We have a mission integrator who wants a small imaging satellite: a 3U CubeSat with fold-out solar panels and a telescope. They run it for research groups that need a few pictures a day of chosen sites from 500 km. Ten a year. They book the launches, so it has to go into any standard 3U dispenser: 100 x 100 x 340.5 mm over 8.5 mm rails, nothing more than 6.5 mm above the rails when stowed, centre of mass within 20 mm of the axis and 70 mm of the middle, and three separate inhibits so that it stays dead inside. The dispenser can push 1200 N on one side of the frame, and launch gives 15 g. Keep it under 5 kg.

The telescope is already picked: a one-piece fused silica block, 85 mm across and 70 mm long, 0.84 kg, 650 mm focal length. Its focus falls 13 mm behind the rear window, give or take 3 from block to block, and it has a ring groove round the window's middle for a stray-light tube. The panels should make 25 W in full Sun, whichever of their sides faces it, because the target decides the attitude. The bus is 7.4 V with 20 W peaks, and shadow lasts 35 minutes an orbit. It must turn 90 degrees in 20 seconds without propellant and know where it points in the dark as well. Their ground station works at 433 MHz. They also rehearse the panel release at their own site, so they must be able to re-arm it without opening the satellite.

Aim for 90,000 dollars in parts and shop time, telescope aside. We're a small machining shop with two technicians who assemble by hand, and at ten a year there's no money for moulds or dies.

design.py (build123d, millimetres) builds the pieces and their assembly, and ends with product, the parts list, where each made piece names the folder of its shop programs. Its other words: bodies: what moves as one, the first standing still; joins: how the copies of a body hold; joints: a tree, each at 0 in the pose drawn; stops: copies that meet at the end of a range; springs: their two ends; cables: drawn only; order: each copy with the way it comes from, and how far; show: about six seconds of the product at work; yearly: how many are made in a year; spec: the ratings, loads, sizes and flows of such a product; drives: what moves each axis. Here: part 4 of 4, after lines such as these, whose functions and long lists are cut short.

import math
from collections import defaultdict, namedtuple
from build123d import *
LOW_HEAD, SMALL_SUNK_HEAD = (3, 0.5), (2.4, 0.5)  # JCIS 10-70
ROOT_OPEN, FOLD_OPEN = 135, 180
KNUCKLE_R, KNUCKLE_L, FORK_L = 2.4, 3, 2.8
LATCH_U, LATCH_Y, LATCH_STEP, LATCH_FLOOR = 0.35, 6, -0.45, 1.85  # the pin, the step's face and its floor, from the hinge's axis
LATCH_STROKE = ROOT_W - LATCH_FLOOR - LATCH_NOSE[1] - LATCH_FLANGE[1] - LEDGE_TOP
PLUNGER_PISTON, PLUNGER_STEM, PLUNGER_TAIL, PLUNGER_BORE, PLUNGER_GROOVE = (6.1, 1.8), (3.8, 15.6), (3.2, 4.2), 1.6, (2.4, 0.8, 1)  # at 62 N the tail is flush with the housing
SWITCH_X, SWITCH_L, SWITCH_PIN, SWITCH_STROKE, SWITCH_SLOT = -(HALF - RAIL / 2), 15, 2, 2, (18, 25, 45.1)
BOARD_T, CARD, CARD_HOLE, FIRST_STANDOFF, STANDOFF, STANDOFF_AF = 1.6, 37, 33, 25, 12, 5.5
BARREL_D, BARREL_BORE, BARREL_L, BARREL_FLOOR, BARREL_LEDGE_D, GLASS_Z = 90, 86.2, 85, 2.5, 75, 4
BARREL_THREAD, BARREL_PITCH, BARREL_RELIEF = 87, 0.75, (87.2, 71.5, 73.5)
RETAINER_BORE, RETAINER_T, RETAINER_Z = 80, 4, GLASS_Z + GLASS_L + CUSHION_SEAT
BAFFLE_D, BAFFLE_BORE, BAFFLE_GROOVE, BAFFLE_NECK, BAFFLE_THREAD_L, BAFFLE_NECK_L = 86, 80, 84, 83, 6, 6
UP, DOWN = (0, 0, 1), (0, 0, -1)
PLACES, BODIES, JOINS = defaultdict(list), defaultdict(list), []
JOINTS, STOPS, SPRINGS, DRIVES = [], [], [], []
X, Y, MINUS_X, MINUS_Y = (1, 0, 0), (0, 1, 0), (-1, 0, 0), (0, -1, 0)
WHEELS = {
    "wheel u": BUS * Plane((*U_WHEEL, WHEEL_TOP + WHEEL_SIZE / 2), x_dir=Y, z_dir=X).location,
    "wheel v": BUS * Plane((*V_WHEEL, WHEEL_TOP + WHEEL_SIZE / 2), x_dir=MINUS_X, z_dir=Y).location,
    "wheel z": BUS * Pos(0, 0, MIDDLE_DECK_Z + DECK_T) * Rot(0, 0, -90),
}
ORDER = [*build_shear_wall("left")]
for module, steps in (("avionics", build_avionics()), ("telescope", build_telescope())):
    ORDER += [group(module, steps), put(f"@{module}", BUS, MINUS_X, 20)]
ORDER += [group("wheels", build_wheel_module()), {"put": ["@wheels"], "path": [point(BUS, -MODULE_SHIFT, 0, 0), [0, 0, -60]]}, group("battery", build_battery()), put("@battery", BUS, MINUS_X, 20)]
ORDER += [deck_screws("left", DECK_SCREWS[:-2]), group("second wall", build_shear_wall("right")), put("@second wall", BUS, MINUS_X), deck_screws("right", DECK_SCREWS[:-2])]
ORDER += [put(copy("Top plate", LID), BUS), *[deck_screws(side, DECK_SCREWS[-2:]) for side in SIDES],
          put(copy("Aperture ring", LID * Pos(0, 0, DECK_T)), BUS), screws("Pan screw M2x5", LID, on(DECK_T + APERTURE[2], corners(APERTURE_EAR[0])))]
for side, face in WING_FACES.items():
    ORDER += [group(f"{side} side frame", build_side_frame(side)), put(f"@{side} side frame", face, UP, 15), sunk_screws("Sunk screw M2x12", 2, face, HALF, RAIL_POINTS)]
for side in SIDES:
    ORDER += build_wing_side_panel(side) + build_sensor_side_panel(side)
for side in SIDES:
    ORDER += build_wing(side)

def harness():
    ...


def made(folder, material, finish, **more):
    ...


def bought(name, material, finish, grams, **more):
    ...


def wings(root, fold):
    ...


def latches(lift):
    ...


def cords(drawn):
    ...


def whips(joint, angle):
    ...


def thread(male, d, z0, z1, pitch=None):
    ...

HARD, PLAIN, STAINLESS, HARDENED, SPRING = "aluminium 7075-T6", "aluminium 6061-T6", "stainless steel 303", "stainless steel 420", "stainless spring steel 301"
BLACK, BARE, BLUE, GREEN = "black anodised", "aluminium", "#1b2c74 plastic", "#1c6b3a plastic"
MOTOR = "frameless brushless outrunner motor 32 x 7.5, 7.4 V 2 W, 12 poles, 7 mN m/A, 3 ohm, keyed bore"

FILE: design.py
WHEEL_BEARING = "ball bearing 624 ZZ, 4 x 13 x 5, stainless 440C, P4, with a film of vacuum oil (multiply alkylated cyclopentane, 45 mm2/s at 40 C)"
NITINOL = "superelastic nitinol wire 0.3, straight, superelastic from -20 C"
SMALL_SUNK = "countersunk screw JCIS 10-70 class 1, M1.6 x 4, head 2.4 x 0.5"
SWITCH = "plunger separation switch M5 x 15, 30 V 1 A, stroke 2, 3 N spring, with lead"

product = {
    "name": "3U CubeSat with telescope and two double-fold solar wings",
    "yearly": 10,
    "pieces": {
        "Side frame": made("side_frame", HARD, BLACK),
        "Shear wall": made("shear_wall", PLAIN, BLACK),
        "Base plate": made("base_plate", PLAIN, BLACK),
        "Wheel deck": made("wheel_deck", PLAIN, BARE),
        "Middle deck": made("middle_deck", PLAIN, BARE),
        "Payload deck": made("payload_deck", PLAIN, BARE),
        "Top plate": made("top_plate", PLAIN, BLACK),
        "Aperture ring": made("aperture_ring", "aluminium 5052-H32", BARE),
        "Wing-side panel": made("wing_side_panel", "FR4", BLUE),
        "Sensor-side panel": made("sensor_side_panel", "FR4", BLUE),
        "Inner wing board": made("inner_wing_board", "FR4", BLUE),
        "Outer wing board": made("outer_wing_board", "FR4", BLUE),
        "Bus bar": made("bus_bar", "copper", "gold"),
        "Stiffener": made("stiffener", "stainless steel 304", "stainless steel"),
        "Cleat": made("cleat", PLAIN, BARE),
        "Cord spool": made("cord_spool", HARD, BARE),
        "Wing snubber": made("wing_snubber", "silicone", "black rubber"),
        "Body snubber": made("body_snubber", "silicone", "black rubber"),
        "Tip snubber": made("tip_snubber", "silicone", "black rubber"),
        "Bearer": made("bearer", "silicone", "black rubber"),
        "Hood": made("hood", PLAIN, BLACK),
        "Eye leaf": made("eye_leaf", HARD, BLACK),
        "Fork leaf": made("fork_leaf", HARD, BLACK),
        "Upper root leaf": made("upper_root_leaf", HARD, BLACK),
        "Lower root leaf": made("lower_root_leaf", HARD, BLACK),
        "Root bracket": made("root_bracket", HARD, BLACK),
        "Hinge pin": made("hinge_pin", HARDENED, "stainless steel"),
        "Fold spring": made("fold_spring", SPRING, "stainless steel", flexible=True),
        "Root spring": made("root_spring", SPRING, "stainless steel", flexible=True),
        "Latch pin": made("latch_pin", HARDENED, "stainless steel"),
        "Latch spring": made("latch_spring", "stainless steel 304", "stainless steel"),
        "Burn board": made("burn_board", "FR4", GREEN),
        "Tensioner housing": made("tensioner_housing", PLAIN, BLACK),
        "Cord plunger": made("cord_plunger", STAINLESS, "stainless steel"),
        "Cord spring": made("cord_spring", "stainless steel 304", "stainless steel"),
        "Cord post": made("cord_post", STAINLESS, "stainless steel"),
        "Spring post": made("spring_post", STAINLESS, "stainless steel"),
        "Antenna holder": made("antenna_holder", "phenolic laminate", "black plastic"),
        "Antenna": made("antenna", "brass C260", "silver"),
        "Antenna ferrule": made("antenna_ferrule", "brass C260", "silver"),
        "Cell holder": made("cell_holder", PLAIN, BLACK),  # the coat insulates the cans a second time
        "Cell strap": made("cell_strap", "steel DC01", "nickel"),  # the strip is sold plated
        "Battery board": made("battery_board", "FR4", GREEN),
        "Wheel housing": made("wheel_housing", PLAIN, BARE),
        "Wheel cover": made("wheel_cover", PLAIN, BARE),
        "Flywheel": made("flywheel", STAINLESS, "stainless steel"),
        "Wheel shaft": made("wheel_shaft", HARDENED, "stainless steel"),
        "Wheel driver": made("wheel_driver", "FR4", GREEN),
        "Driver film": made("driver_film", "PET", "#c8701e plastic"),
        "Rod post": made("rod_post", PLAIN, BARE),
        "Star camera body": made("star_camera_body", PLAIN, BLACK),
        "Star baffle": made("star_baffle", PLAIN, BLACK),
        "Camera board": made("camera_board", "FR4", GREEN),
        "Attitude card": made("attitude_card", "FR4", GREEN),
        "Power card": made("power_card", "FR4", GREEN),
        "Computer card": made("computer_card", "FR4", GREEN),
        "Radio card": made("radio_card", "FR4", GREEN),
        "Backplane": made("backplane", "FR4", GREEN),
        "Backplane film": made("backplane_film", "PET", "#c8701e plastic"),
        "Barrel": made("barrel", "titanium grade 2", "titanium", threads=[thread(False, BARREL_THREAD, BARREL_L, BARREL_RELIEF[2], BARREL_PITCH)]),
        "Retainer": made("retainer", PLAIN, BLACK, threads=[thread(True, BARREL_THREAD, 0, RETAINER_T, BARREL_PITCH)]),
        "Baffle": made("baffle", PLAIN, BLACK, threads=[thread(True, BARREL_THREAD, 0, BAFFLE_THREAD_L, BARREL_PITCH)]),
        "Central baffle": made("central_baffle", PLAIN, BLACK),
        "Secondary mask": made("secondary_mask", "aluminium 5052-H32", BLACK),  # bonded with silicone
        "Cushion": made("cushion", "silicone", "#b5482f rubber"),
        "Guide strip": made("guide_strip", "PET", "#c8701e plastic"),
        "Focus shim": made("focus_shim", "stainless steel 304", "stainless steel"),
        "Focus spacer": made("focus_spacer", PLAIN, BLACK),
        "Heat strap": made("heat_strap", "copper", "copper", flexible=True),
        "Solar cell": bought("triple-junction solar cell 26.6 cm2 with cover glass and bypass diode, 2.4 V 1 W", "glass", "#10141f paint", 2.6),
        "Interconnect": bought("cell interconnect, silver-plated Kovar, three tabs", "silver", "silver", 0.08),
        "Short tab": bought("string end tab, silver-plated Kovar, short", "silver", "silver", 0.1),
        "Top tab": bought("string end tab, gold-plated Kovar, short", "gold", "gold", 0.18),
        "Long tab": bought("string end tab, gold-plated Kovar, long", "gold", "gold", 0.3),
        "Flex socket": bought("flat cable connector, 12 ways, 1 mm pitch, locking, 1 A", "plastic", "#a8935a plastic", 0.3),
        "Sunken flex socket": bought("flat cable connector, 12 ways, 1 mm pitch, locking, mid-mount, 0.7 over the board, 1 A", "plastic", "#a8935a plastic", 0.5),
        "Root jumper": bought("polyimide flat flex cable, 12 ways, 1 mm pitch, 35 long", "polyimide", "#c8701e plastic", 0.2, flexible=True),
        "Fold jumper": bought("polyimide flat flex cable, 12 ways, 1 mm pitch, 39 long", "polyimide", "#c8701e plastic", 0.2, flexible=True),
        "Service connector": bought("low-profile socket strip, 2 x 30 ways, 1.27 mm pitch, surface mount, 2.3 high, keyed by two blocked ways, 2 A", "plastic", "black plastic", 0.8),
        "Harness socket": bought("keyed 1.25 mm connector, 6 ways, header with latching plug, 2 A a way", "plastic", "#e8e0c8 plastic", 0.4),
        "Coax socket": bought("U.FL coaxial connector, receptacle with plug", "brass", "gold", 0.1),
        "Card plug": bought("miniature D connector, 16 ways, right-angle plug, 3 A", "plastic", "black plastic", 3),
        "Backplane socket": bought("miniature D connector, 16 ways, upright socket that floats by 0.6, 3 A", "plastic", "black plastic", 1.5),
        "Bush": bought("polyimide plain bush 2 x 3 x 3, bore 2.07 before pressing", "polyimide", "#8a5a24 plastic", 0.02),
        "Lacing spring": bought("extension spring 0.4 x 3.6, stainless, 16 coils, 0.43 N/mm, 0.8 N initial tension, 6 N", "stainless steel", "stainless steel", 0.18),
        "Cord eyelet": bought("flanged ceramic thread guide, bore 2, 3.9 x 3.5, polished", "ceramic", "#e8e4da plastic", 0.12),
        "Antenna root": bought(f"{NITINOL}, 12 long", "nitinol", "titanium", 0.006, flexible=True),
        "Antenna knee": bought(f"{NITINOL}, 16 long", "nitinol", "titanium", 0.007, flexible=True),
        "Solder lug": bought("solder lug M2, tinned brass", "brass", "tin", 0.04),
        "Pack spacer": bought("PEEK spacer 2.2 x 5 x 2", "plastic", "#c9b99a plastic", 0.04),
        "Switch body": bought(SWITCH, "stainless steel", "stainless steel", 1.8, threads=[thread(True, 5, 0, SWITCH_L)]),
        "Switch plunger": bought(SWITCH, "stainless steel", "stainless steel", 0.2),
        "Burn resistor": bought("aluminium nitride power chip resistor PCAN2512, 8.2 ohm, 6 W", "ceramic", "#e8e4da plastic", 0.04),
        "Patch antenna": bought("ceramic navigation patch antenna 25 x 25 x 4, with lead", "ceramic", "#d8c8a0 plastic", 10),
        "Battery cell": bought("lithium-ion cell 18650, 3.6 V 3.2 Ah, can of nickel-plated steel in a polyimide sleeve", "steel DC01", "nickel", 48),
        "Heater": bought("polyimide foil heater 7.4 V 2 W with thermostat and thermal fuse", "polyimide", "#c8701e plastic", 1.5, flexible=True),
        "Stator": bought(MOTOR, "copper", "copper", 13),
        "Magnet ring": bought(MOTOR, "neodymium", "nickel", 10),
        "Bearing inner ring": bought(WHEEL_BEARING, "stainless steel", "stainless steel", 1),
        "Bearing outer ring": bought(WHEEL_BEARING, "stainless steel", "stainless steel", 2.1),
        "Wave washer": bought("wave spring washer for bearing 624, 12.6 x 10 x 0.2, 15 N", "spring steel", "bright steel", 0.072, flexible=True),
        "Torque rod": bought("magnetorquer rod 9 x 58, 0.2 A m2, 8 V 0.2 W, with lead", "copper", "copper", 27),
        "Star lens": bought("achromatic doublet 12.5 mm, f 25 mm, coated 400-700 nm", "glass", "clear glass", 1.5),
        "Glass block": bought("fused silica Cassegrain block 85 x 70, f 650, back focus 13 +/- 3, mirrored, with a blackened baffle groove", "glass", "clear glass", 842),
        "Bedding pad": bought("silicone potting compound, RTV 566", "silicone", "#b5482f rubber", 0.14),
        "Standoff": bought("male-female hexagon standoff M3 x 12 + 6, 5.5 across flats, brass", "brass", "brass", 2.67, threads=[thread(True, 3, -0.75, -6), thread(False, 3, STANDOFF, STANDOFF - 6)]),
        "Long standoff": bought("male-female hexagon standoff M3 x 25 + 6, 5.5 across flats, brass", "brass", "brass", 5.56, threads=[thread(True, 3, -0.75, -6), thread(False, 3, FIRST_STANDOFF, FIRST_STANDOFF - 6)]),
        "Dowel": {"bought": "ISO2338 2x6"},
        "E-clip": {"bought": "DIN6799 1.5", "finish": "stainless steel"},
        "Trim screw": {"bought": "ISO4026 M2x2", "finish": "stainless steel"},
        "Lock screw": {"bought": "ISO4026 M1.6x4", "finish": "stainless steel"},
        "Leaf screw": bought(SMALL_SUNK, "stainless steel", "blackened steel", 0.07, threads=[thread(True, 1.6, -SMALL_SUNK_HEAD[1], -4)]),
        "Low screw": bought("low-head screw JCIS 10-70 M1.6 x 4, head 3 x 0.5", "stainless steel", "stainless steel", 0.08, threads=[thread(True, 1.6, 0, -4)]),
        "Sunk screw M1.6x4": bought(SMALL_SUNK, "stainless steel", "stainless steel", 0.07, threads=[thread(True, 1.6, -SMALL_SUNK_HEAD[1], -4)]),
        **{f"Sunk screw {size}": {"bought": f"ISO10642 {size}", "finish": "stainless steel"} for size in ("M2x6", "M2x8", "M2x10", "M2x12", "M2.5x8")},
        **{f"Pan screw {size}": {"bought": f"ISO7045 {size}", "finish": "stainless steel"} for size in ("M1.6x3", "M1.6x5", "M1.6x6", "M1.6x8", "M2x5", "M3x6")},
        **{f"Cap screw {size}": {"bought": f"ISO4762 {size}", "finish": "stainless steel"} for size in ("M2x5", "M2x6", "M2x8", "M2x10", "M2.5x10", "M3x12")},
    },
    "bodies": {"bus": BODIES["bus"], **BODIES},
    "joins": JOINS,  # besides, every screw is set with thread lock
    "joints": JOINTS,
    "stops": STOPS,
    "springs": SPRINGS,
    "drives": DRIVES,
    # Supply rails
    #   SOLAR0, SOLAR1  17 V, 1.2 A each: the strings of seven cells on one wing and its body panel, each behind a diode; jumpers to the panel, a red lead to a charger of 1.7 A
    #   SOLAR2  12 V, 0.5 A: the strings of five cells on the sensor-side panels, and the ground supply; red leads to a charger of 0.5 A
    #   VBAT   6.6 to 8.3 V, 4 A, 7 A fuses: battery board (protection, thermistor, heater switch), two leads with four AWG 26 cores a pole, the power card's three inhibits, backplane;
    #          each card and each wheel has a resettable fuse
    #   +5V    1.5 A: converter on the power card, by the backplane to the computer, the radio and the burn resistors; each card makes its own +3V3
    # Loads and inputs
    #   wheels u, v, z: VBAT, 0.75 A peak each, each behind its own switch; driver and Hall sensors inside each wheel; white leads to the attitude card; braking is electrical
    #   torque rods: VBAT, 25 mA each; bridges on the attitude card; yellow leads
    #   star cameras and telescope camera: +3V3, 0.1 A each; grey leads, with one twisted pair for the pixels, to a deserialiser on the attitude card and one on the computer card
    #   burn resistors, two for each wing and each whip: +5V, 0.6 A (3 W) for 8 s at most, one at a time; an arming transistor, and a firing transistor for each, on the computer card; black leads
    #   stop circuit, three switches in series between VBAT and both the battery and the chargers: one separation switch parts battery, chargers and bus from each other, the second cuts
    #          the bus and the battery's return, and the third cuts the bus once more (black leads), as does the remove-before-flight plug in a service connector; in the dispenser all three are open
    #   service connectors: keyed, with clamps on their lines and a diode in the ground supply; also CAN and the computer's debug port, by the black leads of the sensor-side panels
    #   antennas: the two whips are one dipole; coaxial leads of equal length to the balun on the radio card, whose transmitter gives 1 W and takes 0.65 A
    "cables": harness(),
    "order": ORDER,
    "show": [
        {"move": latches(LATCH_STROKE), "seconds": 0.2},
        {"move": wings(-ROOT_OPEN, FOLD_OPEN), "seconds": 1.3},
        {"move": cords(PLUNGER_TAIL[1]), "seconds": 0.3},
        {"move": cords(0), "seconds": 0.1},
        {"move": wings(-ROOT_OPEN / 2, FOLD_OPEN * 2 / 3) | latches(KNUCKLE_R - LATCH_FLOOR), "seconds": 0.9},
        {"move": wings(0, 0), "seconds": 1},
        {"move": latches(0) | whips("root", 90), "seconds": 0.6},
        {"move": whips("knee", 180), "seconds": 0.6},
        {"move": {name: 1440 for name in WHEELS}, "seconds": 1.2, "steady": True},
    ],
    "spec": {
        "grams": 4300,
        "volts": 7.4, "watts": 20, "hot": {"Heater-1": 30},
        "loads": [{"on": "Side frame-1", "newtons": 1200, "way": list(DOWN)}, {"on": "Glass block-1", "newtons": 125, "way": list(X)}],  # the dispenser's thrust; 15 g at launch
    },
}
